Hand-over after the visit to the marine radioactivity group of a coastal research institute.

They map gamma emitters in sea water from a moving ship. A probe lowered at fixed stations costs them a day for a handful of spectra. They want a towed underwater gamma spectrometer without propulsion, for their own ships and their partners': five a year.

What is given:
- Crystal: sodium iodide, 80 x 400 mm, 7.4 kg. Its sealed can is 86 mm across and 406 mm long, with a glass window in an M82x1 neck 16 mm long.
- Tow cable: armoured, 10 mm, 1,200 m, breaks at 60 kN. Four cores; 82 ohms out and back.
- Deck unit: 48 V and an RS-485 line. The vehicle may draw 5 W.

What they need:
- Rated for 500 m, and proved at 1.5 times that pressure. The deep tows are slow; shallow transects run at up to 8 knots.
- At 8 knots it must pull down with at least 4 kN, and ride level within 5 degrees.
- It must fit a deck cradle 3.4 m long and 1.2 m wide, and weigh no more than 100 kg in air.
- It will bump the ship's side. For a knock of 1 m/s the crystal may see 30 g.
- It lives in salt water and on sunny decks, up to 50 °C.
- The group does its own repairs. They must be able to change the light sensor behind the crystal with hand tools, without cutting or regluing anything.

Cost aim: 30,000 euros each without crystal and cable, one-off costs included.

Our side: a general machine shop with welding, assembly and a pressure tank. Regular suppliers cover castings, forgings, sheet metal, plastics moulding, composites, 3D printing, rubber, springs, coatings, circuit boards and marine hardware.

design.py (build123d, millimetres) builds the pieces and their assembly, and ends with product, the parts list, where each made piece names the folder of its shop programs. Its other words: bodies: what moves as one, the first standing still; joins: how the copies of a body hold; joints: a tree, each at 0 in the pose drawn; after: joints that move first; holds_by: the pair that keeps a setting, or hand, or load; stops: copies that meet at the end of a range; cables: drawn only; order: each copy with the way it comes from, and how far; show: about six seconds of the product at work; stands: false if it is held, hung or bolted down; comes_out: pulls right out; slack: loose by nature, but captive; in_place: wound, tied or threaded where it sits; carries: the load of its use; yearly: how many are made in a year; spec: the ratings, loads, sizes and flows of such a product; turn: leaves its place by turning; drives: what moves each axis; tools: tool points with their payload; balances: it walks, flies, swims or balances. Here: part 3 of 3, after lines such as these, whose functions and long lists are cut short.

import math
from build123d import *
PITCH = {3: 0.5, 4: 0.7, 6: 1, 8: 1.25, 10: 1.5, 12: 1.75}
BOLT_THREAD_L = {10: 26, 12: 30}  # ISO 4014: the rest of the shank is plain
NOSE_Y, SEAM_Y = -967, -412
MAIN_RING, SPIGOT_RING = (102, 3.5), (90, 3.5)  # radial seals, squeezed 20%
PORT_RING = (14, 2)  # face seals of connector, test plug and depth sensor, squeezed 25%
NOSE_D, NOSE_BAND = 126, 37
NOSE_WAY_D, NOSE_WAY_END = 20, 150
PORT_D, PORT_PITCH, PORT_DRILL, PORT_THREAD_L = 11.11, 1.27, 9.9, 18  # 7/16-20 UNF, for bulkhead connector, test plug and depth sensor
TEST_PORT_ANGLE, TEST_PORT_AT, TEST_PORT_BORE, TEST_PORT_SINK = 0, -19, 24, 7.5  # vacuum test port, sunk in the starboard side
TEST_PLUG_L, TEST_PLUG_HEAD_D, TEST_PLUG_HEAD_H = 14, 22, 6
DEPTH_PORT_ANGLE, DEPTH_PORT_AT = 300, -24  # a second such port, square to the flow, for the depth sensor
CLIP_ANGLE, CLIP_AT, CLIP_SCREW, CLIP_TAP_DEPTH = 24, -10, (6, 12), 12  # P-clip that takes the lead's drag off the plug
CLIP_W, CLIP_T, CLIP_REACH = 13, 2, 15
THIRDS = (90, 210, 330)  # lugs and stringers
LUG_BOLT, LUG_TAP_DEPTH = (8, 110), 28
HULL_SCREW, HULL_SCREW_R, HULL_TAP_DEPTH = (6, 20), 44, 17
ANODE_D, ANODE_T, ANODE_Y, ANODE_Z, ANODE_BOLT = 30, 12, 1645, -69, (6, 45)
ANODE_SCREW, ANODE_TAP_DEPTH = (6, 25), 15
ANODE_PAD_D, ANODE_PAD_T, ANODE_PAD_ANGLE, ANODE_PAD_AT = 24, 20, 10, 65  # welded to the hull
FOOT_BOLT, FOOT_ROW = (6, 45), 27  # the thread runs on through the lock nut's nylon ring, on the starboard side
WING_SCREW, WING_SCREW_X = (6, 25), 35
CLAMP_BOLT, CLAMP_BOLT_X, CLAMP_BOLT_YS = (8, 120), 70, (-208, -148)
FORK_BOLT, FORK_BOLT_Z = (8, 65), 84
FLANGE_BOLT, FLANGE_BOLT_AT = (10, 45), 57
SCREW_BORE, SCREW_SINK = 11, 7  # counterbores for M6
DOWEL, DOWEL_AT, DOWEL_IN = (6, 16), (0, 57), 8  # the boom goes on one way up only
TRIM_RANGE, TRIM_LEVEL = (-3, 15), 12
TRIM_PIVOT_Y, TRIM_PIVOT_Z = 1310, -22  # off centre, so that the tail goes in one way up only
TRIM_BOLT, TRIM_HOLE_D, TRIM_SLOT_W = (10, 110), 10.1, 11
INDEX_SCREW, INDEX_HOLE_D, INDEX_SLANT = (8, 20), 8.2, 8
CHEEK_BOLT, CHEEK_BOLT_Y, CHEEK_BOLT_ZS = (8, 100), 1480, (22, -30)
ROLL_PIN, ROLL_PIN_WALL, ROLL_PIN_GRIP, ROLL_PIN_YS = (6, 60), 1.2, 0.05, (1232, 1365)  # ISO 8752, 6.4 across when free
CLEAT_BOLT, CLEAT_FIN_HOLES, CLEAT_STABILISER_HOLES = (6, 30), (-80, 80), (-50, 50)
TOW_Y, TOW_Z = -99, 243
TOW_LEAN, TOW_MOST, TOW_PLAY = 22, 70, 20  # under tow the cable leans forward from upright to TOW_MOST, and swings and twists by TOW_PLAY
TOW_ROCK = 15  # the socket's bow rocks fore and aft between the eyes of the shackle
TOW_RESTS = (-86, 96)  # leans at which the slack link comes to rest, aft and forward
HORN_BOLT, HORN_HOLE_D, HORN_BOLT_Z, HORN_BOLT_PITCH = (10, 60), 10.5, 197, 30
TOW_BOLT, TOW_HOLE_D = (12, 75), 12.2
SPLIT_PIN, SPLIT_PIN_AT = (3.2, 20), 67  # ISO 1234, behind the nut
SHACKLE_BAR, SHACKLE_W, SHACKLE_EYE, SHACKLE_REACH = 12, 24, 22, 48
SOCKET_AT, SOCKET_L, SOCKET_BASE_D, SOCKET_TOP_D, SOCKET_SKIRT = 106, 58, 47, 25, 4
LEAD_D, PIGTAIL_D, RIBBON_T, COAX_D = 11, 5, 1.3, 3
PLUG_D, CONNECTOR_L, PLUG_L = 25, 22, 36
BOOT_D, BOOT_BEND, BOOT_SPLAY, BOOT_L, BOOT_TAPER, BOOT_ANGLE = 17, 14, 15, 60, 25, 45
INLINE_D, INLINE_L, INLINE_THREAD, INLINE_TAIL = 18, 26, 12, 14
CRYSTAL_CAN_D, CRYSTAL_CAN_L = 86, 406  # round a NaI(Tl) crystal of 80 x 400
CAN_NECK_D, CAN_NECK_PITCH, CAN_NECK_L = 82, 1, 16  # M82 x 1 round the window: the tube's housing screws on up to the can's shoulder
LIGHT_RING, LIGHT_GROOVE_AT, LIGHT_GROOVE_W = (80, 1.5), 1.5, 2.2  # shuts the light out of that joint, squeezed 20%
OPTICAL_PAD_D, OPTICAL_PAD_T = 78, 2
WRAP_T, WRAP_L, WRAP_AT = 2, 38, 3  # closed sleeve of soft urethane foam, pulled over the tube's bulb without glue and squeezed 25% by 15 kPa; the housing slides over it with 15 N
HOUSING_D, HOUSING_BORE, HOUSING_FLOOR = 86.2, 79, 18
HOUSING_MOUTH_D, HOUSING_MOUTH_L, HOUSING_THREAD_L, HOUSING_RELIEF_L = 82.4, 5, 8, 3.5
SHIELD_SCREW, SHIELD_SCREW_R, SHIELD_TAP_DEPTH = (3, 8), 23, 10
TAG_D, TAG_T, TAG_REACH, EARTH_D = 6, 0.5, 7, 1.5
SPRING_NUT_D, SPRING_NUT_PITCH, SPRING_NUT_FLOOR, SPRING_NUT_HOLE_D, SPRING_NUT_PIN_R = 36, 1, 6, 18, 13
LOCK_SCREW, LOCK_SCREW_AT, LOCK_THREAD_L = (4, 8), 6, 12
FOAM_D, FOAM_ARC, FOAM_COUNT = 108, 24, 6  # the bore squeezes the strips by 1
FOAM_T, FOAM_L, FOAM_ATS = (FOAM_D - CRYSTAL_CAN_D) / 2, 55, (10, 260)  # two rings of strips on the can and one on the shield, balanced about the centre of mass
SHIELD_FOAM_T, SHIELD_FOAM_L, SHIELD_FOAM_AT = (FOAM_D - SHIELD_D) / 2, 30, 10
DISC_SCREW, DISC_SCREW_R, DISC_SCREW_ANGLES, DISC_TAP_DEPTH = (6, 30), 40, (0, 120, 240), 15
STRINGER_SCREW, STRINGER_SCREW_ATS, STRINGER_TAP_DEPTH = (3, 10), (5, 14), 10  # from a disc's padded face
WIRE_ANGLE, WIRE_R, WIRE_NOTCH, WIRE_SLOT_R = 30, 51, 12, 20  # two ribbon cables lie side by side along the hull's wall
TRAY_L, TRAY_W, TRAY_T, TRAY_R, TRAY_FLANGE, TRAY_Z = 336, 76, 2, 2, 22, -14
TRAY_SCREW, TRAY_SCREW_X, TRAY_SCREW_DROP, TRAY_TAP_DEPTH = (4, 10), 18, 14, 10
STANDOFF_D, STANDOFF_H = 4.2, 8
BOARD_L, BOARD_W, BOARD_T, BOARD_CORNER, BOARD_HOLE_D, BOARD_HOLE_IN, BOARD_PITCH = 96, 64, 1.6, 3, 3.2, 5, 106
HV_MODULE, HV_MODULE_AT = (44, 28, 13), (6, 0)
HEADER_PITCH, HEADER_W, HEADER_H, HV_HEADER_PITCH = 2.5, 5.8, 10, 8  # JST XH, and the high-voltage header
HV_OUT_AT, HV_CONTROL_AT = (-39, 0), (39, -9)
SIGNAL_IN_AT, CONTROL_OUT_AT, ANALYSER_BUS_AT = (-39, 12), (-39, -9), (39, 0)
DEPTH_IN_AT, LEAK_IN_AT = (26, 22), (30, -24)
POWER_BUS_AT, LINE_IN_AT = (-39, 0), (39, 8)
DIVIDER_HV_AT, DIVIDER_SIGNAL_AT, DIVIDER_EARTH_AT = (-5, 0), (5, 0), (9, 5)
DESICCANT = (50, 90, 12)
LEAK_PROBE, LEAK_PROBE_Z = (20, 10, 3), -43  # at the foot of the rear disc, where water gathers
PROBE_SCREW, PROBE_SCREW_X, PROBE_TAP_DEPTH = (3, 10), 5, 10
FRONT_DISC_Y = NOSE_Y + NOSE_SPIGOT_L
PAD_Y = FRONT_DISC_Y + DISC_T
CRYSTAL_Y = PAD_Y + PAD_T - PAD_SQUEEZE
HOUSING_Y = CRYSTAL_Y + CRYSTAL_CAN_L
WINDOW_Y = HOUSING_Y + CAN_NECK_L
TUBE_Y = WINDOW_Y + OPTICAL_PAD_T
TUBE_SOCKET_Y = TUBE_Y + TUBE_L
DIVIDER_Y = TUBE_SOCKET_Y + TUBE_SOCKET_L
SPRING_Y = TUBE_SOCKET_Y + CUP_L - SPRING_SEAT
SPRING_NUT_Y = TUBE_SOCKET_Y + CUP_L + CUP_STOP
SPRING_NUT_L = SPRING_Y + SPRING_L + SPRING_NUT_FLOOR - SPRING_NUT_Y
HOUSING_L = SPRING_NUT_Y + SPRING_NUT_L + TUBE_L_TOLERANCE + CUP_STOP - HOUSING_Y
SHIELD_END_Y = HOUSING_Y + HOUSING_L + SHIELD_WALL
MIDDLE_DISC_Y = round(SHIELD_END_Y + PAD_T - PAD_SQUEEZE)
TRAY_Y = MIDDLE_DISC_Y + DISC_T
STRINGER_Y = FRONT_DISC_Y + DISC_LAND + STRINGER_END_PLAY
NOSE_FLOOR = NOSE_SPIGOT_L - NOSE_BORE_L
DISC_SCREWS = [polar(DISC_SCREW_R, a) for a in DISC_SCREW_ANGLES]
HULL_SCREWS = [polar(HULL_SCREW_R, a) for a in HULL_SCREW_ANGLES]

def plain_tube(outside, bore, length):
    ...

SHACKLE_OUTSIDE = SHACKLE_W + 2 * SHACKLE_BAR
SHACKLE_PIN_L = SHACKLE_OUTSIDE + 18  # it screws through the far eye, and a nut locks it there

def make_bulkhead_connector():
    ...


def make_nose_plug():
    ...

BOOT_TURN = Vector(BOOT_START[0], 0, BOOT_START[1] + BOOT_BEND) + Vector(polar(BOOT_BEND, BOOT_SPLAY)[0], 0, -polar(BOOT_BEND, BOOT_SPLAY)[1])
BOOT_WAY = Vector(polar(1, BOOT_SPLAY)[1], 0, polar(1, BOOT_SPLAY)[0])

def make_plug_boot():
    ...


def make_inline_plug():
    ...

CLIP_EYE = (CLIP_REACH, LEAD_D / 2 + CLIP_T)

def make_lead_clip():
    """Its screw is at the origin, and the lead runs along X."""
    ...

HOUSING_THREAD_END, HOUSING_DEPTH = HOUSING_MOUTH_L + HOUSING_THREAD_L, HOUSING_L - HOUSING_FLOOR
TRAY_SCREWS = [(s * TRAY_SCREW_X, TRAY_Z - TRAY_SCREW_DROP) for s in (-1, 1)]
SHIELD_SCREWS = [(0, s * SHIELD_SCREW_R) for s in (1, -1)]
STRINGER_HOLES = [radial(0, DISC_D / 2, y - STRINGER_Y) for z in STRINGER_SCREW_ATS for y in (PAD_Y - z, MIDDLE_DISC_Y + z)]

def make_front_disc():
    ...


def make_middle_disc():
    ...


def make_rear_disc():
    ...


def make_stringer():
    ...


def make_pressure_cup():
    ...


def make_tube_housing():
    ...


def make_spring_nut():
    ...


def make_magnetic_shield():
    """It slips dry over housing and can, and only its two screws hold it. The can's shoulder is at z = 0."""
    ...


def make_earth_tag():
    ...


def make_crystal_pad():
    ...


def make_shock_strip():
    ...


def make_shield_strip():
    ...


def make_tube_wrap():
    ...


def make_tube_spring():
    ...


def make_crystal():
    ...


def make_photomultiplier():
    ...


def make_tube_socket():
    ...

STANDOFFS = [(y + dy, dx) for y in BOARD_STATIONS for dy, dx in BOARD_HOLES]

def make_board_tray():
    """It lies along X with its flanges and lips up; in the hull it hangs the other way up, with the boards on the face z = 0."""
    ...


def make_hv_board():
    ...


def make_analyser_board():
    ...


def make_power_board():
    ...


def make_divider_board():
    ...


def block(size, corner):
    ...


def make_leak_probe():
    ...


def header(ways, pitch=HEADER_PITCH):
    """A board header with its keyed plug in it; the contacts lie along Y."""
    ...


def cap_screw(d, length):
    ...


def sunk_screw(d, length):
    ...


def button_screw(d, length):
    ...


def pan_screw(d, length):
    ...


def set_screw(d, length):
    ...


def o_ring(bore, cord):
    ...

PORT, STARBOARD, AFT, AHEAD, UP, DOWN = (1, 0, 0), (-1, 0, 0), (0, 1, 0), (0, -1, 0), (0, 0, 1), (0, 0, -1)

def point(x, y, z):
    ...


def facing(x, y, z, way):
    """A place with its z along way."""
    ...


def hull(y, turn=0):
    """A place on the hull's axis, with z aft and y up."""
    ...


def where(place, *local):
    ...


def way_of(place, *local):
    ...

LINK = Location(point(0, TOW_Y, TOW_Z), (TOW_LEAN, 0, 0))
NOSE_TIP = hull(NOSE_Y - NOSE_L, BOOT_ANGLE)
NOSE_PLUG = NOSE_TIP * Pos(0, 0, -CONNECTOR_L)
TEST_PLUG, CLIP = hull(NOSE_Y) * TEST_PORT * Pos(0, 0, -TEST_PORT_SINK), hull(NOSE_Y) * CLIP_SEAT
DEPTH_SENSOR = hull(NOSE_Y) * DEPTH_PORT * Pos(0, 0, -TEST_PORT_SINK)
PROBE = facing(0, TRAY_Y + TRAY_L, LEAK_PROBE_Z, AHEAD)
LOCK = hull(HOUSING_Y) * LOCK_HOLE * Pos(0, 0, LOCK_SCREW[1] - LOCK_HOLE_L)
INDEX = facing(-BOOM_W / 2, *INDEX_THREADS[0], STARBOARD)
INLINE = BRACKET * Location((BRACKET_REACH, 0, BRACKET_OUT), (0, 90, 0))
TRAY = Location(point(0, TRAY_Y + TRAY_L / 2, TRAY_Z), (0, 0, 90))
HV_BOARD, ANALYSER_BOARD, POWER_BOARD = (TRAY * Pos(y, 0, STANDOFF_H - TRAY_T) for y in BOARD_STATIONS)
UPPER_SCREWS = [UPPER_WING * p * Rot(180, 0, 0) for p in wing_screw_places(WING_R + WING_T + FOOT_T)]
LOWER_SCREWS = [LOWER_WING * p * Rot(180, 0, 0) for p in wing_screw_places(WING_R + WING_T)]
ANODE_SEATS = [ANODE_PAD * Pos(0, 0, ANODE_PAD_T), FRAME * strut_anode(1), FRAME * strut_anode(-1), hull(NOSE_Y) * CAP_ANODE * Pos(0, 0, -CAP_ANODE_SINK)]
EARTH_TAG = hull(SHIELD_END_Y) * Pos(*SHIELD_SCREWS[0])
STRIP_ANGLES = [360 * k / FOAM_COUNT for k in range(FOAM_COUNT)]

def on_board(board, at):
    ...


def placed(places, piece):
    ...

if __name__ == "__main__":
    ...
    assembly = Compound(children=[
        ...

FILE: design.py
        INLINE * Pos(0, 0, -INLINE_L) * make_inline_plug(),  # Inline plug-1
        NOSE_TIP * make_bulkhead_connector(),  # Bulkhead connector-1
        NOSE_PLUG * make_nose_plug(),  # Nose plug-1
        NOSE_PLUG * make_plug_boot(),  # Plug boot-1
        CLIP * make_lead_clip(),  # Lead clip-1
        CLIP * Pos(0, 0, CLIP_T) * button_screw(*CLIP_SCREW),  # Clip screw-1
        hull(FRONT_DISC_Y) * make_front_disc(),  # Front disc-1
        *placed([hull(PAD_Y - SCREW_SINK) * Pos(*at) for at in DISC_SCREWS], cap_screw(*DISC_SCREW)),  # Disc screw
        *placed([hull(STRINGER_Y, a) for a in THIRDS], make_stringer()),  # Stringer
        *placed([hull(STRINGER_Y, a) * hole for a in THIRDS for hole in STRINGER_HOLES], sunk_screw(*STRINGER_SCREW)),  # Stringer screw
        *placed([hull(PAD_Y), hull(SHIELD_END_Y)], make_crystal_pad()),  # Crystal pad
        hull(CRYSTAL_Y) * make_crystal(),  # Crystal-1
        hull(HOUSING_Y + LIGHT_GROOVE_AT + LIGHT_GROOVE_W / 2) * o_ring(*LIGHT_RING),  # Light O-ring-1
        *placed([hull(CRYSTAL_Y + at, a) for a in STRIP_ANGLES for at in FOAM_ATS], make_shock_strip()),  # Shock strip
        *placed([hull(HOUSING_Y + HOUSING_L - SHIELD_FOAM_AT - SHIELD_FOAM_L, a) for a in STRIP_ANGLES], make_shield_strip()),  # Shield strip
        hull(WINDOW_Y) * plain_tube(OPTICAL_PAD_D, 0, OPTICAL_PAD_T),  # Optical pad-1
        hull(TUBE_Y) * make_photomultiplier(),  # Photomultiplier-1
        hull(TUBE_Y + WRAP_AT) * make_tube_wrap(),  # Tube wrap-1
        hull(HOUSING_Y) * make_tube_housing(),  # Tube housing-1
        hull(HOUSING_Y) * make_magnetic_shield(),  # Magnetic shield-1
        EARTH_TAG * make_earth_tag(),  # Earth tag-1
        *placed([EARTH_TAG * Pos(0, 0, TAG_T), hull(SHIELD_END_Y) * Pos(*SHIELD_SCREWS[1])], pan_screw(*SHIELD_SCREW)),  # Shield screw
        hull(TUBE_SOCKET_Y) * make_tube_socket(),  # Tube socket-1
        hull(DIVIDER_Y) * make_divider_board(),  # Divider board-1
        hull(TUBE_SOCKET_Y) * make_pressure_cup(),  # Pressure cup-1
        hull(SPRING_Y) * make_tube_spring(),  # Tube spring-1
        hull(SPRING_NUT_Y) * make_spring_nut(),  # Spring nut-1
        LOCK * set_screw(*LOCK_SCREW),  # Lock screw-1
        hull(MIDDLE_DISC_Y) * make_middle_disc(),  # Middle disc-1
        hull(TRAY_Y + TRAY_L) * make_rear_disc(),  # Rear disc-1
        TRAY * Rot(180, 0, 0) * make_board_tray(),  # Board tray-1
        *placed([facing(x, y, z, way) for y, way in ((TRAY_Y + TRAY_T, AFT), (TRAY_Y + TRAY_L - TRAY_T, AHEAD)) for x, z in TRAY_SCREWS], cap_screw(*TRAY_SCREW)),  # Tray screw
        *placed([TRAY * Pos(*at, -TRAY_T) for at in STANDOFFS], plain_tube(STANDOFF_D, 3, STANDOFF_H)),  # Standoff
        HV_BOARD * make_hv_board(),  # HV board-1
        ANALYSER_BOARD * make_analyser_board(),  # Analyser board-1
        POWER_BOARD * make_power_board(),  # Power board-1
        *placed([TRAY * Pos(*at, STANDOFF_H - TRAY_T + BOARD_T) for at in STANDOFFS], pan_screw(3, 6)),  # Board screw
        on_board(HV_BOARD, HV_MODULE_AT) * block(HV_MODULE, 1),  # HV module-1
        on_board(HV_BOARD, HV_OUT_AT) * header(2, HV_HEADER_PITCH),  # HV connector-1
        on_board(ANALYSER_BOARD, SIGNAL_IN_AT) * header(2),  # Signal connector-1
        *placed([on_board(HV_BOARD, HV_CONTROL_AT), on_board(ANALYSER_BOARD, CONTROL_OUT_AT), on_board(POWER_BOARD, LINE_IN_AT)], header(4)),  # Four-way connector
        *placed([on_board(ANALYSER_BOARD, ANALYSER_BUS_AT), on_board(POWER_BOARD, POWER_BUS_AT)], header(6)),  # Six-way connector
        on_board(ANALYSER_BOARD, DEPTH_IN_AT) * header(5),  # Depth connector-1
        on_board(ANALYSER_BOARD, LEAK_IN_AT) * header(3),  # Leak connector-1
        PROBE * make_leak_probe(),  # Leak probe-1
        PROBE * Pos(-PROBE_SCREW_X, 0, LEAK_PROBE[2]) * pan_screw(*PROBE_SCREW),  # Probe screw-1
        facing(0, TRAY_Y + TRAY_L / 2, TRAY_Z - TRAY_T, DOWN) * block(DESICCANT, 5),  # Desiccant-1
    ])


# ---------------------------------------------------------------- product

YELLOW = "#e0b414 paint"
ALLOY, SHEET_ALLOY, STAINLESS, ACETAL = "aluminium 6061-T6", "aluminium 5052-H32", "stainless steel 316", "acetal (POM)"
LAMINATE = "phenolic laminate"


def made(material, finish, *names, **words):
    return {name: {"folder": name.lower().replace(" ", "_"), "material": material, "finish": finish, **words} for name in names}


def screw(standard, size, finish="stainless steel"):
    return {"bought": f"{standard} M{size[0]}x{size[1]}", "material": STAINLESS, "finish": finish}


def locked(standard, size, finish="stainless steel"):
    piece = screw(standard, size, finish)
    return {**piece, "bought": piece["bought"] + " with locking patch"}


def fitting(standard, size, finish="stainless steel"):
    return {"bought": f"{standard} M{size[0]}", "material": STAINLESS, "finish": finish}


def unit(name, material, finish, grams, **words):
    return {"bought": name, "material": material, "finish": finish, "grams": grams, **words}


def thread(male, d, pitch, start, end):
    return [{"male": male, "d": d, "pitch": pitch, "from": start, "to": end}]


def plain_bolt(size, finish, grams, extra=""):
    """A bolt whose plain shank serves as a pivot."""
    d, length = size
    return unit(f"hexagon bolt with plain shank, ISO 4014 M{d}x{length} A4-80{extra}", STAINLESS, finish, grams, threads=thread(True, d, PITCH[d], [0, 0, BOLT_THREAD_L[d] - length], [0, 0, -length]))


def copies(name, first, last=None):
    return [f"{name}-{k}" for k in (range(first, last + 1) if last else range(1, first + 1))]


def put(names, way, travel):
    return {"put": [names] if isinstance(names, str) else names, "from": [round(v, 5) for v in way], "travel": travel}


def first(name):
    return {"put": [name]}


def group(name, *steps):
    return {"group": name, "steps": list(steps)}


def bolted(name, numbers, way, length, count=0):
    """The steps that fit bolts from one side and their nuts from the other; count is that of all such bolts, if they have washers."""
    back = [-v for v in way]
    under_heads = [put([f"{name} washer-{k}" for k in numbers], way, 30)] if count else []
    under_nuts = [put([f"{name} washer-{k + count}" for k in numbers], back, 35)] if count else []
    return [*under_heads, put([f"{name} bolt-{k}" for k in numbers], way, length + 10), *under_nuts, put([f"{name} nut-{k}" for k in numbers], back, 35)]


def wing_screw_steps(places, start):
    pairs = [(way_of(places[k], 0, 0, 1), start + k) for k in range(0, len(places), 2)]
    return [step for way, k in pairs for step in (put(copies("Wing screw", k, k + 1), way, 30), put(copies("Wing screw nut", k, k + 1), -way, 15))]


def cable(d, finish, *points, body="vehicle"):
    """Each point is a position with its direction, and its body if that is another."""
    return {"d": d, "finish": finish, "through": [[p[2] if len(p) > 2 else body, [round(v, 1) for v in p[0]], [round(v, 3) for v in Vector(p[1]).normalized()]] for p in points]}


def draped(*points):
    """Points of a hanging lead, each heading from the one before to the one after."""
    return [(b, (b - a).normalized() + (c - b).normalized()) for a, b, c in zip(points, points[1:], points[2:])]


def plug_top(board, at):
    return where(on_board(board, at), 0, 0, HEADER_H)


def arch(start, end, rise):
    return (start, UP), ((start + end) / 2 + Vector(0, 0, rise), end - start), (end, DOWN)


LINK_UP, LINK_AFT, INLINE_AFT = way_of(LINK, 0, 0, 1), way_of(LINK, 0, 1, 0), way_of(INLINE, 0, 0, 1)
BOOT_END = where(NOSE_PLUG, *(BOOT_TURN + BOOT_WAY * (BOOT_L + BOOT_TAPER)))
LEAD_START = where(INLINE, 0, 0, -INLINE_L - PLUG_L)
LEAD_LOOP = [point(*p) for p in [(-40, -253, 202), (-18, -373, 160), (20, -422, 119), (72, -371, 56), (90, -339, 18), (95, -295, -32), (92, -281, -91), (85, -319, -129),
                                 (80, -424, -103), (76, -512, -52), (72, -575, -14), (62, -655, 30), (28, -715, 62), (-18, -800, 68), (-48, -900, 53)]]
CLIP_ENDS = [where(CLIP, s * CLIP_W, *CLIP_EYE) for s in (-1, 1)]
DIVIDER = hull(DIVIDER_Y + BOARD_T)
WAY_OUT = way_of(hull(0, WIRE_ANGLE), 1, 0, 0)
ANALYSER_PLUGS = ["Signal connector-1", "Four-way connector-2", "Six-way connector-1", "Depth connector-1", "Leak connector-1"]
LEAK_PLUG = plug_top(ANALYSER_BOARD, LEAK_IN_AT)
INDEX_OUT = 360 * (INDEX_SCREW[1] / PITCH[INDEX_SCREW[0]] + 2)
TAG_END = where(EARTH_TAG, TAG_REACH, 0, TAG_T)


def in_way(y, lane, radius=WIRE_R):
    """A point of a ribbon cable, on the side of the discs' notches; lane is -1 or 1."""
    return where(hull(y, WIRE_ANGLE), radius, lane * WIRE_NOTCH / 4, 0)


def ribbon_run(lane, end):
    """From the nose cap's hollow through both notches, and down into a plug."""
    return [(in_way(NOSE_Y + NOSE_FLOOR - 2, lane, 0), AFT), (in_way(FRONT_DISC_Y, lane, 26), WAY_OUT * 1.2 + Vector(AFT)),
            *[(in_way(y, lane), AFT) for y in (PAD_Y, WINDOW_Y, TRAY_Y + 10)], (end + Vector(-4, -30, 22), AFT), (end, DOWN)]


def from_round(names, angles, travel):
    """The steps that put copies on from all round the hull's axis."""
    return [put(name, way_of(hull(0, a), 1, 0, 0), travel) for name, a in zip(names, angles)]


product = {
    "name": "Towed underwater gamma spectrometer",
    "yearly": 5,
    "pieces": {
        **made(STAINLESS, YELLOW, "Nose cap", "Cap lug", "Tow cheek"),
        **made(ALLOY, YELLOW, "Detector tube", "Electronics tube", "Tube lug", "Anode pad", "Clamp half", "Rear collar", "Upper strut", "Lower strut",
               "Boom flange", "Boom", "Fin", "Tongue cheek", "Stabiliser", "Spar", "Cleat", "Upper foot", "Lower foot"),
        **made(SHEET_ALLOY, YELLOW, "Upper wing", "Lower wing"),
        **made(ALLOY, "dark grey anodised aluminium", "Rear closure"),
        **made(ALLOY, "aluminium", "Front disc", "Middle disc"),

        **made(ALLOY, "aluminium", "Tube housing", threads=thread(False, CAN_NECK_D, CAN_NECK_PITCH, [0, 0, HOUSING_MOUTH_L], [0, 0, HOUSING_THREAD_END])
               + thread(False, SPRING_NUT_D, SPRING_NUT_PITCH, [0, 0, HOUSING_L], [0, 0, HOUSING_DEPTH])),
        **made(ACETAL, "black plastic", "Spring nut", threads=thread(True, SPRING_NUT_D, SPRING_NUT_PITCH, [0, 0, 0], [0, 0, SPRING_NUT_L])),
        **made(SHEET_ALLOY, "aluminium", "Board tray"),
        **made(STAINLESS, "stainless steel", "Lead bracket", "Tow sleeve", "Stringer"),
        **made("phosphor bronze", "bronze", "Tow bush"),
        **made(LAMINATE, "#3a2a1c plastic", "Lug sleeve"),
        **made(LAMINATE, "#d8b81e plastic", "Isolating ring"),
        **made(ACETAL, "white plastic", "Rear disc", "Pressure cup"),
        **made("rubber EPDM", "black rubber", "Clamp liner"),
        **made("foam", "dark grey foam", "Crystal pad", "Shock strip", "Shield strip", "Tube wrap"),
        **made("stainless steel 304", "stainless steel", "Tube spring"),
        **made("FR4", "green plastic", "Divider board", "HV board", "Analyser board", "Power board"),
        "Crystal": unit("NaI(Tl) scintillation crystal 80 x 400 in a sealed can with a glass window and a threaded neck M82x1", "aluminium", "aluminium", 7900,
                        threads=thread(True, CAN_NECK_D, CAN_NECK_PITCH, [0, 0, CRYSTAL_CAN_L + LIGHT_GROOVE_AT + LIGHT_GROOVE_W], [0, 0, CRYSTAL_CAN_L + CAN_NECK_L])),
        "Optical pad": unit("optical silicone coupling pad 78 x 2", "silicone", "clear", 10),
        "Photomultiplier": unit("photomultiplier 76 mm, 10 stages, 1200 V, B14 base", "glass", "#8fa3b0 plastic", 200),
        "Magnetic shield": unit("mu-metal shield can 88 x 0.8, for a 76 mm tube", "nickel-iron", "nickel", 540),
        "Earth tag": unit("solder tag M3", "brass", "nickel", 0.2),
        "Tube socket": unit("B14 photomultiplier socket for boards", "PBT-GF30", "#2d4fa8 plastic", 55),
        "HV module": unit("potted high-voltage module, 12 V in, 0 to 1250 V 0.8 mA out", "epoxy", "nickel", 40),
        "HV connector": unit("high-voltage header and plug, 2 ways, pitch 8, 2000 V", "PA6", "red plastic", 2),
        "Signal connector": unit("JST XH header and plug, 2 ways, 3 A", "PA6", "white plastic", 1),
        "Four-way connector": unit("JST XH header and plug, 4 ways, 3 A", "PA6", "white plastic", 1),
        "Six-way connector": unit("JST XH header and plug, 6 ways, 3 A", "PA6", "white plastic", 2),
        "Depth connector": unit("JST XH header and plug, 5 ways, 3 A", "PA6", "white plastic", 1),
        "Leak connector": unit("JST XH header and plug, 3 ways, 3 A", "PA6", "white plastic", 1),
        "Depth sensor": unit("pressure transducer 0 to 100 bar absolute, 3.3 V 2 mA, I2C, bulkhead body 7/16-20 UNF", STAINLESS, "stainless steel", 25,
                             threads=thread(True, PORT_D, PORT_PITCH, [0, 0, 0], [0, 0, -TEST_PLUG_L])),
        "Leak probe": unit("leak probe, two electrodes under a wick, 3.3 V", "FR4", "blue plastic", 1),
        "Desiccant": unit("self-adhesive silica gel pack 40 g", "paper", "white plastic", 40),
        "Bulkhead connector": unit("wet-mate bulkhead connector, 4 contacts, 300 V 10 A, 7/16-20 UNF", "rubber CR", "black rubber", 70,
                                   threads=thread(True, PORT_D, PORT_PITCH, [0, 0, 0], [0, 0, PORT_THREAD_L])),
        "Nose plug": unit("wet-mate angle plug with locking sleeve and moulded boot, 4 contacts", "rubber CR", "black rubber", 40),
        "Plug boot": unit("wet-mate angle plug with locking sleeve and moulded boot, 4 contacts", "TPU", "#d8b81e plastic", 25),
        "Inline receptacle": unit("wet-mate panel receptacle, 4 contacts, M12x1", "rubber CR", "black rubber", 45,
                                  threads=thread(True, INLINE_THREAD, 1, [0, 0, 0], [0, 0, INLINE_TAIL])),
        "Inline plug": unit("wet-mate straight plug with locking sleeve, 4 contacts", "rubber CR", "black rubber", 20),
        "Receptacle nut": screw("ISO4035", (INLINE_THREAD, 1)),
        "Test plug": unit("vacuum test plug 7/16-20 UNF", STAINLESS, "stainless steel", 28, threads=thread(True, PORT_D, PORT_PITCH, [0, 0, 0], [0, 0, -TEST_PLUG_L])),
        "Lead clip": unit("rubber-lined P-clip 11 mm", STAINLESS, "stainless steel", 9),
        "Shackle": unit("D shackle 12 mm, 60 kN breaking load", STAINLESS, "stainless steel", 155,
                        threads=thread(False, SHACKLE_BAR, PITCH[SHACKLE_BAR], [0, SHACKLE_W / 2, SHACKLE_REACH], [0, SHACKLE_OUTSIDE / 2, SHACKLE_REACH])),
        "Shackle pin": unit("shackle screw pin M12", STAINLESS, "stainless steel", 69,
                            threads=thread(True, SHACKLE_BAR, PITCH[SHACKLE_BAR], [0, 0, -SHACKLE_OUTSIDE + SHACKLE_BAR + 2], [0, 0, -SHACKLE_PIN_L])),
        "Shackle nut": fitting("ISO7040", (SHACKLE_BAR,)),
        "Cable socket": unit("closed spelter socket for 10 mm rope, forged and hot-dip galvanised, 120 kN breaking load", "steel", "grey zinc", 590),
        "Tow cable": unit("end of the armoured tow cable, 10 mm, 4 cores of 0.5 mm2, 60 kN", "steel", "blackened steel", 85),
        "Potting": unit("socketing resin", "epoxy", "#3c3a30 plastic", 14),
        "Anode": unit("zinc disc anode 30 x 12", "zinc", "dark grey zinc", 55),
        "Main O-ring": {"bought": "ORING {}x{}".format(*MAIN_RING), "material": "rubber NBR"},
        "Spigot O-ring": {"bought": "ORING {}x{}".format(*SPIGOT_RING), "material": "rubber NBR"},
        "Light O-ring": {"bought": "ORING {}x{}".format(*LIGHT_RING), "material": "rubber NBR"},
        "Port O-ring": {"bought": "ORING {}x{}".format(*PORT_RING), "material": "rubber NBR"},
        "Lug bush": unit("flanged insulating bush M8 x 20", "glass-epoxy laminate G10", YELLOW, 3),
        "Lug bolt": locked("ISO4762", LUG_BOLT, YELLOW), "Lug washer": fitting("ISO7089", LUG_BOLT, YELLOW),
        "Hull screw": locked("ISO4762", HULL_SCREW), "Clip screw": locked("ISO7380", CLIP_SCREW),
        "Dowel": {"bought": "ISO2338 {}x{}".format(*DOWEL), "material": STAINLESS, "finish": "stainless steel"},
        "Clamp bolt": screw("ISO4017", CLAMP_BOLT), "Clamp nut": fitting("ISO7040", CLAMP_BOLT), "Clamp washer": fitting("ISO7089", CLAMP_BOLT),
        "Fork bolt": screw("ISO4017", FORK_BOLT), "Fork nut": fitting("ISO7040", FORK_BOLT), "Fork washer": fitting("ISO7089", FORK_BOLT),
        "Foot bolt": screw("ISO7380", FOOT_BOLT, YELLOW), "Foot nut": fitting("ISO7040", FOOT_BOLT, YELLOW),
        "Wing screw": screw("ISO10642", WING_SCREW, YELLOW), "Wing screw nut": fitting("ISO7040", WING_SCREW, YELLOW),
        "Flange bolt": screw("ISO4017", FLANGE_BOLT, YELLOW), "Flange nut": fitting("ISO7040", FLANGE_BOLT), "Flange washer": fitting("ISO7089", FLANGE_BOLT, YELLOW),
        "Cleat bolt": screw("ISO4017", CLEAT_BOLT), "Cleat nut": fitting("ISO7040", CLEAT_BOLT),
        "Spar screw": screw("ISO10642", WING_SCREW), "Spar nut": fitting("ISO7040", WING_SCREW),
        "Cheek bolt": screw("ISO4017", CHEEK_BOLT, YELLOW), "Cheek nut": fitting("ISO7040", CHEEK_BOLT), "Cheek washer": fitting("ISO7089", CHEEK_BOLT, YELLOW),
        "Trim bolt": plain_bolt(TRIM_BOLT, YELLOW, 80), "Trim nut": fitting("ISO7040", TRIM_BOLT), "Trim washer": unit("wide washer, ISO 7093 M10", STAINLESS, YELLOW, 12),
        "Index screw": locked("ISO4017", INDEX_SCREW), "Lock screw": locked("ISO4026", LOCK_SCREW), "Probe screw": locked("ISO7045", PROBE_SCREW),
        "Anode bolt": screw("ISO4017", ANODE_BOLT), "Anode nut": fitting("ISO7040", ANODE_BOLT), "Anode screw": locked("ISO4017", ANODE_SCREW),
        "Horn bolt": screw("ISO4017", HORN_BOLT), "Horn nut": fitting("ISO7040", HORN_BOLT), "Horn washer": fitting("ISO7089", HORN_BOLT),
        "Tow bolt": plain_bolt(TOW_BOLT, "stainless steel", 83, ", with split pin hole"), "Tow nut": fitting("ISO7040", TOW_BOLT), "Tow washer": fitting("ISO7089", TOW_BOLT),
        "Split pin": unit("split pin, ISO 1234 {}x{}".format(*SPLIT_PIN), STAINLESS, "stainless steel", 0.7, set=True),
        "Disc screw": locked("ISO4762", DISC_SCREW), "Stringer screw": locked("ISO10642", STRINGER_SCREW), "Shield screw": locked("ISO7045", SHIELD_SCREW), "Tray screw": locked("ISO4762", TRAY_SCREW),
        "Standoff": {"bought": f"STANDOFF M3x{STANDOFF_H}"}, "Board screw": locked("ISO7045", (3, 6)),
        "Roll pin": unit("slotted roll pin {}x{}".format(*ROLL_PIN), "stainless steel 304", "stainless steel", 8),
    },
    "bodies": {
        "vehicle": ["Rear collar-1"],
        "shackle": ["Shackle-1", "Shackle pin-1", "Shackle nut-1", "Tow bush-1"],
        "termination": ["Cable socket-1", "Potting-1", "Tow cable-1"],
        "tail": ["Fin-1", "Stabiliser-1", "Spar-1", *copies("Cleat", 4), *copies("Cleat bolt", 8), *copies("Cleat nut", 8), *copies("Spar screw", 4), *copies("Spar nut", 4),
                 *copies("Tongue cheek", 2), *copies("Roll pin", 2), *copies("Cheek bolt", 2), *copies("Cheek nut", 2), *copies("Cheek washer", 4),
                 *copies("Anode", 2), "Anode bolt-1", "Anode nut-1", "Trim bolt-2", "Trim nut-2", "Trim washer-2", "Trim washer-4"],
        "index": ["Index screw-1"],
    },
    "joins": [
        # TIG welds
        ["Detector tube-1", "Electronics tube-1", "weld"], ["Rear closure-1", "Electronics tube-1", "weld"], ["Anode pad-1", "Detector tube-1", "weld"], ["Boom-1", "Boom flange-1", "weld"],
        *[[lug, "Nose cap-1", "weld"] for lug in copies("Cap lug", 3)], *[[lug, "Detector tube-1", "weld"] for lug in copies("Tube lug", 3)],
        # Cast resin, adhesive backing and contact adhesive
        ["Potting-1", "Cable socket-1", "glue"], ["Potting-1", "Tow cable-1", "glue"], ["Desiccant-1", "Board tray-1", "glue"],
        *[[strip, "Crystal-1", "glue"] for strip in copies("Shock strip", FOAM_COUNT * len(FOAM_ATS))], *[[strip, "Magnetic shield-1", "glue"] for strip in copies("Shield strip", FOAM_COUNT)],
        ["Crystal pad-1", "Front disc-1", "glue"], ["Crystal pad-2", "Magnetic shield-1", "glue"],
        *[[f"Clamp liner-{k}", f"Clamp half-{k}", "glue"] for k in (1, 2)],
        *[[roll, part, "press"] for roll in copies("Roll pin", 2) for part in ("Fin-1", *copies("Tongue cheek", 2))],
        ["Dowel-1", "Rear collar-1", "press"],
        # The bush is a thimble in the shackle's bow, and turns with it
        ["Tow bush-1", "Shackle-1", "linked"],
        # The standoffs clinch: the sheet flows into a groove under their heads
        *[[standoff, "Board tray-1", "press"] for standoff in copies("Standoff", 12)],
        # The plugs push on, and their locking sleeves then screw onto their mates
        ["Nose plug-1", "Bulkhead connector-1", "press"], ["Inline plug-1", "Inline receptacle-1", "press"],
        # Spring contacts grip the pins, and the tube spring keeps the socket home
        ["Tube socket-1", "Photomultiplier-1", "press"],
        # The foam sleeve is squeezed between bulb and housing, which keeps the tube from turning, and comes off by hand
        *[["Tube wrap-1", part, "press"] for part in ("Photomultiplier-1", "Tube housing-1")],
        # A connector is one piece with its plug: the header is soldered, and the plug pushes into it
        *[[part, board, "solder"] for board, parts in {
            "Divider board-1": ["Tube socket-1"], "HV board-1": ["HV module-1", "HV connector-1", "Four-way connector-1"],
            "Analyser board-1": ANALYSER_PLUGS, "Power board-1": ["Four-way connector-3", "Six-way connector-2"]}.items() for part in parts],
    ],
    "joints": [
        {"name": "tow pitch", "type": "hinge", "on": "vehicle", "moves": "shackle", "at": list(LINK.position), "axis": list(PORT),
         "range": [lean - TOW_LEAN for lean in TOW_RESTS], "holds_by": "load"},
        # The socket's bow hangs on the shackle's pin like a chain link, and rolls, rocks and twists there; it has no fixed centre
        {"name": "tow link", "type": "ball", "on": "shackle", "moves": "termination", "at": list(where(LINK, 0, 0, SHACKLE_REACH)), "axis": list(LINK_UP),
         "range": {"tilt": [-TOW_PLAY, TOW_PLAY], "lean": [-TOW_ROCK, TOW_ROCK], "turn": [-TOW_PLAY, TOW_PLAY]}, "slack": True, "holds_by": "load"},
        {"name": "tail trim", "type": "hinge", "on": "vehicle", "moves": "tail", "at": list(point(0, TRIM_PIVOT_Y, TRIM_PIVOT_Z)), "axis": list(PORT), "range": list(TRIM_RANGE),
         "holds_by": ["Trim washer-2", "Boom-1"], "after": {"index screw": INDEX_OUT}},
        {"name": "index screw", "type": "screw", "on": "tail", "moves": "index", "at": list(INDEX.position), "axis": list(STARBOARD), "pitch": PITCH[INDEX_SCREW[0]],
         "range": [0, INDEX_OUT], "comes_out": True},
    ],
    "stops": [{"joint": "tail trim", "at": end, "between": ["Trim bolt-2", "Boom-1"]} for end in TRIM_RANGE],
    # 48 V, 0.14 A at most from the deck unit, which has the switch: tow cable, pigtail, lead and inner lead to the power board (self-resetting fuse 0.2 A), with the RS-485 pair.
    # 1200 m of cable have 82 ohms out and back, so 37 V arrive at 5 W; the converters work from 17 to 72 V.
    # 12 V, 0.15 A and 5 V, 0.1 A from the power board's converters: the six-way cable to the analyser, with its three serial lines.
    # 5 V, 0.08 A, isolated, is made on the power board for the line side of the RS-485 driver, which floats with the pair.
    # 12 V on to the high-voltage board: the four-way cable, with set point and monitor. 3.3 V, 60 mA is made on the analyser, which has the temperature sensor.
    # The analyser's peak hold runs on a filtered branch of the 5 V.
    # 3.3 V, 2 mA and I2C to the depth sensor in the nose: the blue ribbon, beside the grey one of the inner lead. The leak probe's two wires: the yellow pair to the analyser.
    # 600 to 1200 V, 0.1 mA from the high-voltage module: the red coaxial cable to the divider: the thin black one to the analyser.
    # The green wire earths the tube's housing and shield to the divider.
    # There is no motor, brake, encoder or stop button; the winch has its own.
    "cables": [
        cable(PIGTAIL_D, "white plastic", (where(LINK, 0, 0, SOCKET_AT), -LINK_UP, "termination"), (where(LINK, 0, 26, SOCKET_AT - 22), LINK_AFT, "termination"),
              (point(-22, TOW_Y + 85, TOW_Z + 55), (-0.5, 0.2, -1)), (where(INLINE, 0, 0, INLINE_TAIL), -INLINE_AFT)),
        cable(LEAD_D, "black rubber", (LEAD_START, -INLINE_AFT), *draped(LEAD_START, *LEAD_LOOP, CLIP_ENDS[0]), *[(end, AHEAD) for end in CLIP_ENDS], (BOOT_END, -way_of(NOSE_PLUG, *BOOT_WAY))),
        cable(RIBBON_T, "grey plastic", (where(NOSE_TIP, 0, 0, PORT_THREAD_L), AFT), *ribbon_run(1, plug_top(POWER_BOARD, LINE_IN_AT))),
        cable(RIBBON_T, "blue plastic", *[(where(DEPTH_SENSOR, 0, 0, -z), way_of(DEPTH_SENSOR, 0, 0, -1)) for z in (TEST_PLUG_L, (NOSE_D - NOSE_WAY_D) / 2 - TEST_PORT_SINK)],
              (in_way(NOSE_Y + DEPTH_PORT_AT + 10, -1, 0), AFT), *ribbon_run(-1, plug_top(ANALYSER_BOARD, DEPTH_IN_AT))),
        cable(RIBBON_T, "yellow plastic", (where(PROBE, PROBE_SCREW_X, 0, LEAK_PROBE[2]), AHEAD), (where(PROBE, 28, 7, 60), (0.5, -1, 0.2)), (LEAK_PLUG + Vector(19, 40, -18), (0, -1, 1)),
              (LEAK_PLUG + Vector(8, 10, 12), (-1, -1, 0)), (LEAK_PLUG, DOWN)),
        cable(COAX_D, "red plastic", (where(DIVIDER, *DIVIDER_HV_AT, 0), AFT), (point(-DIVIDER_HV_AT[0], MIDDLE_DISC_Y, 0), AFT),
              (plug_top(HV_BOARD, HV_OUT_AT) + Vector(0, -12, 13), AFT), (plug_top(HV_BOARD, HV_OUT_AT), DOWN)),
        cable(COAX_D, "black plastic", (where(DIVIDER, *DIVIDER_SIGNAL_AT, 0), AFT), (point(-DIVIDER_SIGNAL_AT[0], MIDDLE_DISC_Y, 0), AFT),
              (plug_top(ANALYSER_BOARD, SIGNAL_IN_AT) + Vector(0, -24, 18), AFT), (plug_top(ANALYSER_BOARD, SIGNAL_IN_AT), DOWN)),
        cable(EARTH_D, "green plastic", (where(DIVIDER, *DIVIDER_EARTH_AT, 0), AFT), (point(0, SHIELD_END_Y - HOUSING_FLOOR, 5), AFT), (point(0, SHIELD_END_Y + 3, 5), AFT),
              ((point(0, TAG_END.Y, 5) + TAG_END) / 2 + Vector(0, 9, 0), TAG_END - point(0, TAG_END.Y, 5)), (TAG_END, AHEAD)),
        cable(COAX_D, "blue plastic", *arch(plug_top(HV_BOARD, HV_CONTROL_AT), plug_top(ANALYSER_BOARD, CONTROL_OUT_AT), 16)),
        cable(COAX_D, "grey plastic", *arch(plug_top(ANALYSER_BOARD, ANALYSER_BUS_AT), plug_top(POWER_BOARD, POWER_BUS_AT), 16)),
    ],
    # Each weldment is finished and coated before anything else goes on it, and the hull is proved at 7.5 MPa. O-rings are greased; the threads of connectors and test plug get thread locker.
    # The foam strips and the tube's wrap have a skin of PTFE tape, on which they slide into their bores. The spring nut's thread draws the spring up; a bar clamp squeezes the pads while the stringers go on.
    # To change the tube, the shield is unscrewed and slid off, the spring nut taken out, and the housing unscrewed from the crystal.
    "order": [
        first("Rear collar-1"), put("Dowel-1", AFT, 15),
        group("housing",
              first("Detector tube-1"), *from_round(copies("Tube lug", 3), THIRDS, 20), *from_round(["Anode pad-1"], [ANODE_PAD_ANGLE], 20),
              group("closed tube", first("Electronics tube-1"), put("Rear closure-1", AFT, 20)), put("@closed tube", AFT, 20),
              group("detector",
                    first("Nose cap-1"), *from_round(copies("Cap lug", 3), THIRDS, 20), put(copies("Spigot O-ring", 2), AFT, 45),
                    group("sealed ring", first("Isolating ring-1"), put(copies("Main O-ring", 2), AFT, 45)), put("@sealed ring", AFT, 55),
                    group("depth gauge", first("Depth sensor-1"), put("Port O-ring-3", way_of(DEPTH_SENSOR, 0, 0, -1), 20)), put("@depth gauge", way_of(DEPTH_SENSOR, 0, 0, 1), 30),
                    group("connector", first("Bulkhead connector-1"), put("Port O-ring-1", AFT, 25)), put("@connector", AHEAD, 25),
                    put("Front disc-1", AFT, 10), put(copies("Disc screw", 3), AFT, 40), put("Crystal pad-1", AFT, 10),
                    group("scintillation unit",
                          first("Crystal-1"), put("Light O-ring-1", AFT, 20), put("Optical pad-1", AFT, 10),
                          group("light sensor", first("Tube socket-1"), put("Divider board-1", AFT, 10), put("Photomultiplier-1", AHEAD, 20), put("Tube wrap-1", AHEAD, 50)),
                          put("@light sensor", AFT, 10), put("Pressure cup-1", AFT, 30), put("Tube housing-1", AFT, 230),
                          put("Tube spring-1", AFT, 45), put("Spring nut-1", AFT, 40), put("Lock screw-1", way_of(LOCK, 0, 0, 1), 30),
                          put("Magnetic shield-1", AFT, 270), put("Earth tag-1", AFT, 10), put(copies("Shield screw", 2), AFT, 15),
                          *from_round([copies("Shock strip", 2 * k + 1, 2 * k + 2) for k in range(FOAM_COUNT)], STRIP_ANGLES, 20), *from_round(copies("Shield strip", FOAM_COUNT), STRIP_ANGLES, 20)),
                    put("@scintillation unit", AFT, 10), put("Crystal pad-2", AFT, 10), put("Middle disc-1", AFT, 10),
                    *from_round(copies("Stringer", 3), THIRDS, 20), *from_round([copies("Stringer screw", 4 * k + 1, 4 * k + 4) for k in range(3)], THIRDS, 20),
                    group("electronics",
                          first("Board tray-1"), put(copies("Standoff", 12), DOWN, 15), put("Rear disc-1", AFT, 10), put(copies("Tray screw", 3, 4), AHEAD, 15), put("Leak probe-1", AHEAD, 10), put("Probe screw-1", AHEAD, 15),
                          group("HV supply", first("HV board-1"), put(["HV module-1", "HV connector-1", "Four-way connector-1"], UP, 10)),
                          group("analyser", first("Analyser board-1"), put(ANALYSER_PLUGS, UP, 10)),
                          group("power supply", first("Power board-1"), put(["Four-way connector-3", "Six-way connector-2"], UP, 10)),
                          put("@HV supply", UP, 70), put("@analyser", UP, 70), put("@power supply", UP, 70), put(copies("Board screw", 12), UP, 15)),
                    put("@electronics", AFT, 20), put(copies("Tray screw", 2), AFT, 15), put("Desiccant-1", DOWN, 30)),
              put("@detector", AHEAD, 1150), *from_round(copies("Lug sleeve", 3), THIRDS, 20),
              put(copies("Lug bush", 3), AHEAD, 30), put(copies("Lug washer", 3), AHEAD, 10), put(copies("Lug bolt", 3), AHEAD, 120),
              group("plug", first("Test plug-1"), put("Port O-ring-2", way_of(TEST_PLUG, 0, 0, -1), 20)), put("@plug", way_of(TEST_PLUG, 0, 0, 1), 30)),
        put("@housing", AHEAD, 110), put(copies("Hull screw", len(HULL_SCREWS)), AFT, 30),
        *[step for k, way in ((1, UP), (2, DOWN)) for step in (group(f"lined clamp {k}", first(f"Clamp half-{k}"), put(f"Clamp liner-{k}", -Vector(way), 70)), put(f"@lined clamp {k}", way, 70))],
        *bolted("Clamp", (1, 2), UP, CLAMP_BOLT[1], 4), *bolted("Clamp", (3, 4), DOWN, CLAMP_BOLT[1], 4),
        group("upper depressor", first("Upper strut-1"), put("Upper foot-1", PORT, 20), put("Upper foot-2", STARBOARD, 20), *bolted("Foot", range(1, 11), PORT, FOOT_BOLT[1]),
              put("Upper wing-1", UP, 60), *wing_screw_steps(UPPER_SCREWS, 1),
              put("Tow cheek-1", PORT, 10), put("Tow cheek-2", STARBOARD, 10), *bolted("Horn", (1, 2), STARBOARD, HORN_BOLT[1], 2)),
        put("@upper depressor", UP, 40),
        group("lower depressor", first("Lower strut-1"), put("Lower foot-1", PORT, 20), put("Lower foot-2", STARBOARD, 20), *bolted("Foot", range(11, 21), PORT, FOOT_BOLT[1]),
              put("Lower wing-1", DOWN, 20), *wing_screw_steps(LOWER_SCREWS, 11)),
        put("@lower depressor", DOWN, 40),
        *bolted("Fork", range(1, 7), STARBOARD, FORK_BOLT[1], 8), *bolted("Fork", (7, 8), PORT, FORK_BOLT[1], 8),
        *[put(name, way_of(seat, 0, 0, 1), 30) for k, seat in enumerate(ANODE_SEATS, 1) for name in (f"Anode-{k + 2}", f"Anode screw-{k}")],
        group("welded boom", first("Boom flange-1"), put("Boom-1", AFT, 10)), put("@welded boom", AFT, 20),
        *[{"put": copies(name, k, k + 1), "path": [[0, -back, 0], [side * 60, 0, 0]]} for name, back in (("Flange washer", 5), ("Flange bolt", FLANGE_BOLT[1] + 5)) for k, side in ((1, -1), (3, 1))],
        put(copies("Flange washer", 5, 8), AFT, 35), put(copies("Flange nut", 4), AFT, 35),
        group("tail unit",
              first("Fin-1"), put("Tongue cheek-1", PORT, 25), put("Tongue cheek-2", STARBOARD, 25), put(copies("Roll pin", 2), PORT, 80), *bolted("Cheek", (1, 2), PORT, CHEEK_BOLT[1], 2),
              put("Stabiliser-1", AFT, 320), put("Spar-1", PORT, 650), put(copies("Spar screw", 4), UP, 30), put(copies("Spar nut", 4), DOWN, 20),
              put(["Cleat-1", "Cleat-3"], (1, 0, 0), 360), put(["Cleat-2", "Cleat-4"], (-1, 0, 0), 360),
              *bolted("Cleat", range(1, 5), PORT, CLEAT_BOLT[1]), *bolted("Cleat", range(5, 9), UP, CLEAT_BOLT[1]),
              put("Anode-1", PORT, 10), put("Anode-2", STARBOARD, 10), *bolted("Anode", (1,), PORT, ANODE_BOLT[1])),
        put("@tail unit", AFT, 240), *bolted("Trim", (1, 2), PORT, TRIM_BOLT[1], 2), put("Index screw-1", STARBOARD, 30),
        group("bushed shackle", first("Shackle-1"), put("Tow bush-1", LINK_UP, 80), put("Tow sleeve-1", PORT, 25)), put("@bushed shackle", LINK_UP, 50),
        put("Lead bracket-1", STARBOARD, 10), *bolted("Tow", (1,), STARBOARD, TOW_BOLT[1], 1), put("Split pin-1", AHEAD, 25),
        group("cable end", first("Cable socket-1"), put("Tow cable-1", LINK_UP, 70), {"put": ["Potting-1"], "in_place": "poured"}),
        put("@cable end", LINK_UP, 40), put("Shackle pin-1", -LINK_AFT, 70), put("Shackle nut-1", LINK_AFT, 25),
        # The receptacle is moulded onto the tow cable's pigtail, which carries its nut and drops in through the bracket's slot
        put("Inline receptacle-1", -INLINE_AFT, 20), put("Receptacle nut-1", INLINE_AFT, 20), put("Inline plug-1", -INLINE_AFT, 20), put(["Nose plug-1", "Plug boot-1"], AHEAD, 20),
        put("Lead clip-1", way_of(CLIP, 0, 0, 1), 20), put("Clip screw-1", way_of(CLIP, 0, 0, 1), 20),
    ],
    "show": [
        {"move": {"tow pitch": -TOW_LEAN, "index screw": INDEX_OUT}, "seconds": 0.5},
        {"move": {"tail trim": TRIM_RANGE[0]}, "seconds": 0.3},
        {"move": {"tail trim": TRIM_RANGE[1]}, "seconds": 0.9},
        {"move": {"tail trim": TRIM_LEVEL}, "seconds": 0.3},
        {"move": {"index screw": 0}, "seconds": 0.4},
        {"move": {"tow pitch": TOW_MOST - TOW_LEAN}, "seconds": 1.4},
        {"move": {"tow pitch": TOW_LEAN, "tow link.tilt": TOW_PLAY, "tow link.turn": TOW_PLAY / 2}, "seconds": 0.8},
        {"move": {"tow link.tilt": -TOW_PLAY, "tow link.turn": -TOW_PLAY / 2}, "seconds": 1},
        {"move": {"tow pitch": 0, "tow link.tilt": 0, "tow link.turn": 0}, "seconds": 0.8},
    ],
    "drives": [],  # it is towed, and has no driven axis
    # The payload is the crystal itself, which the mass already counts
    "tools": [{"on": "Detector tube-1", "at": list(point(0, CRYSTAL_Y + CRYSTAL_CAN_L / 2, 0)), "payload_kg": 7.4}],
    "balances": True,  # it swims
    "stands": False,  # it hangs on its cable
    # At 8 knots each wing presses down with about 2.5 kN.
    "carries": [{"on": ["Upper wing-1", "Lower wing-1"], "newtons": 5000}],
    "spec": {"size": [3000, 1000, None], "grams": 85000, "volts": 48, "watts": 5, "ip": 68},
}
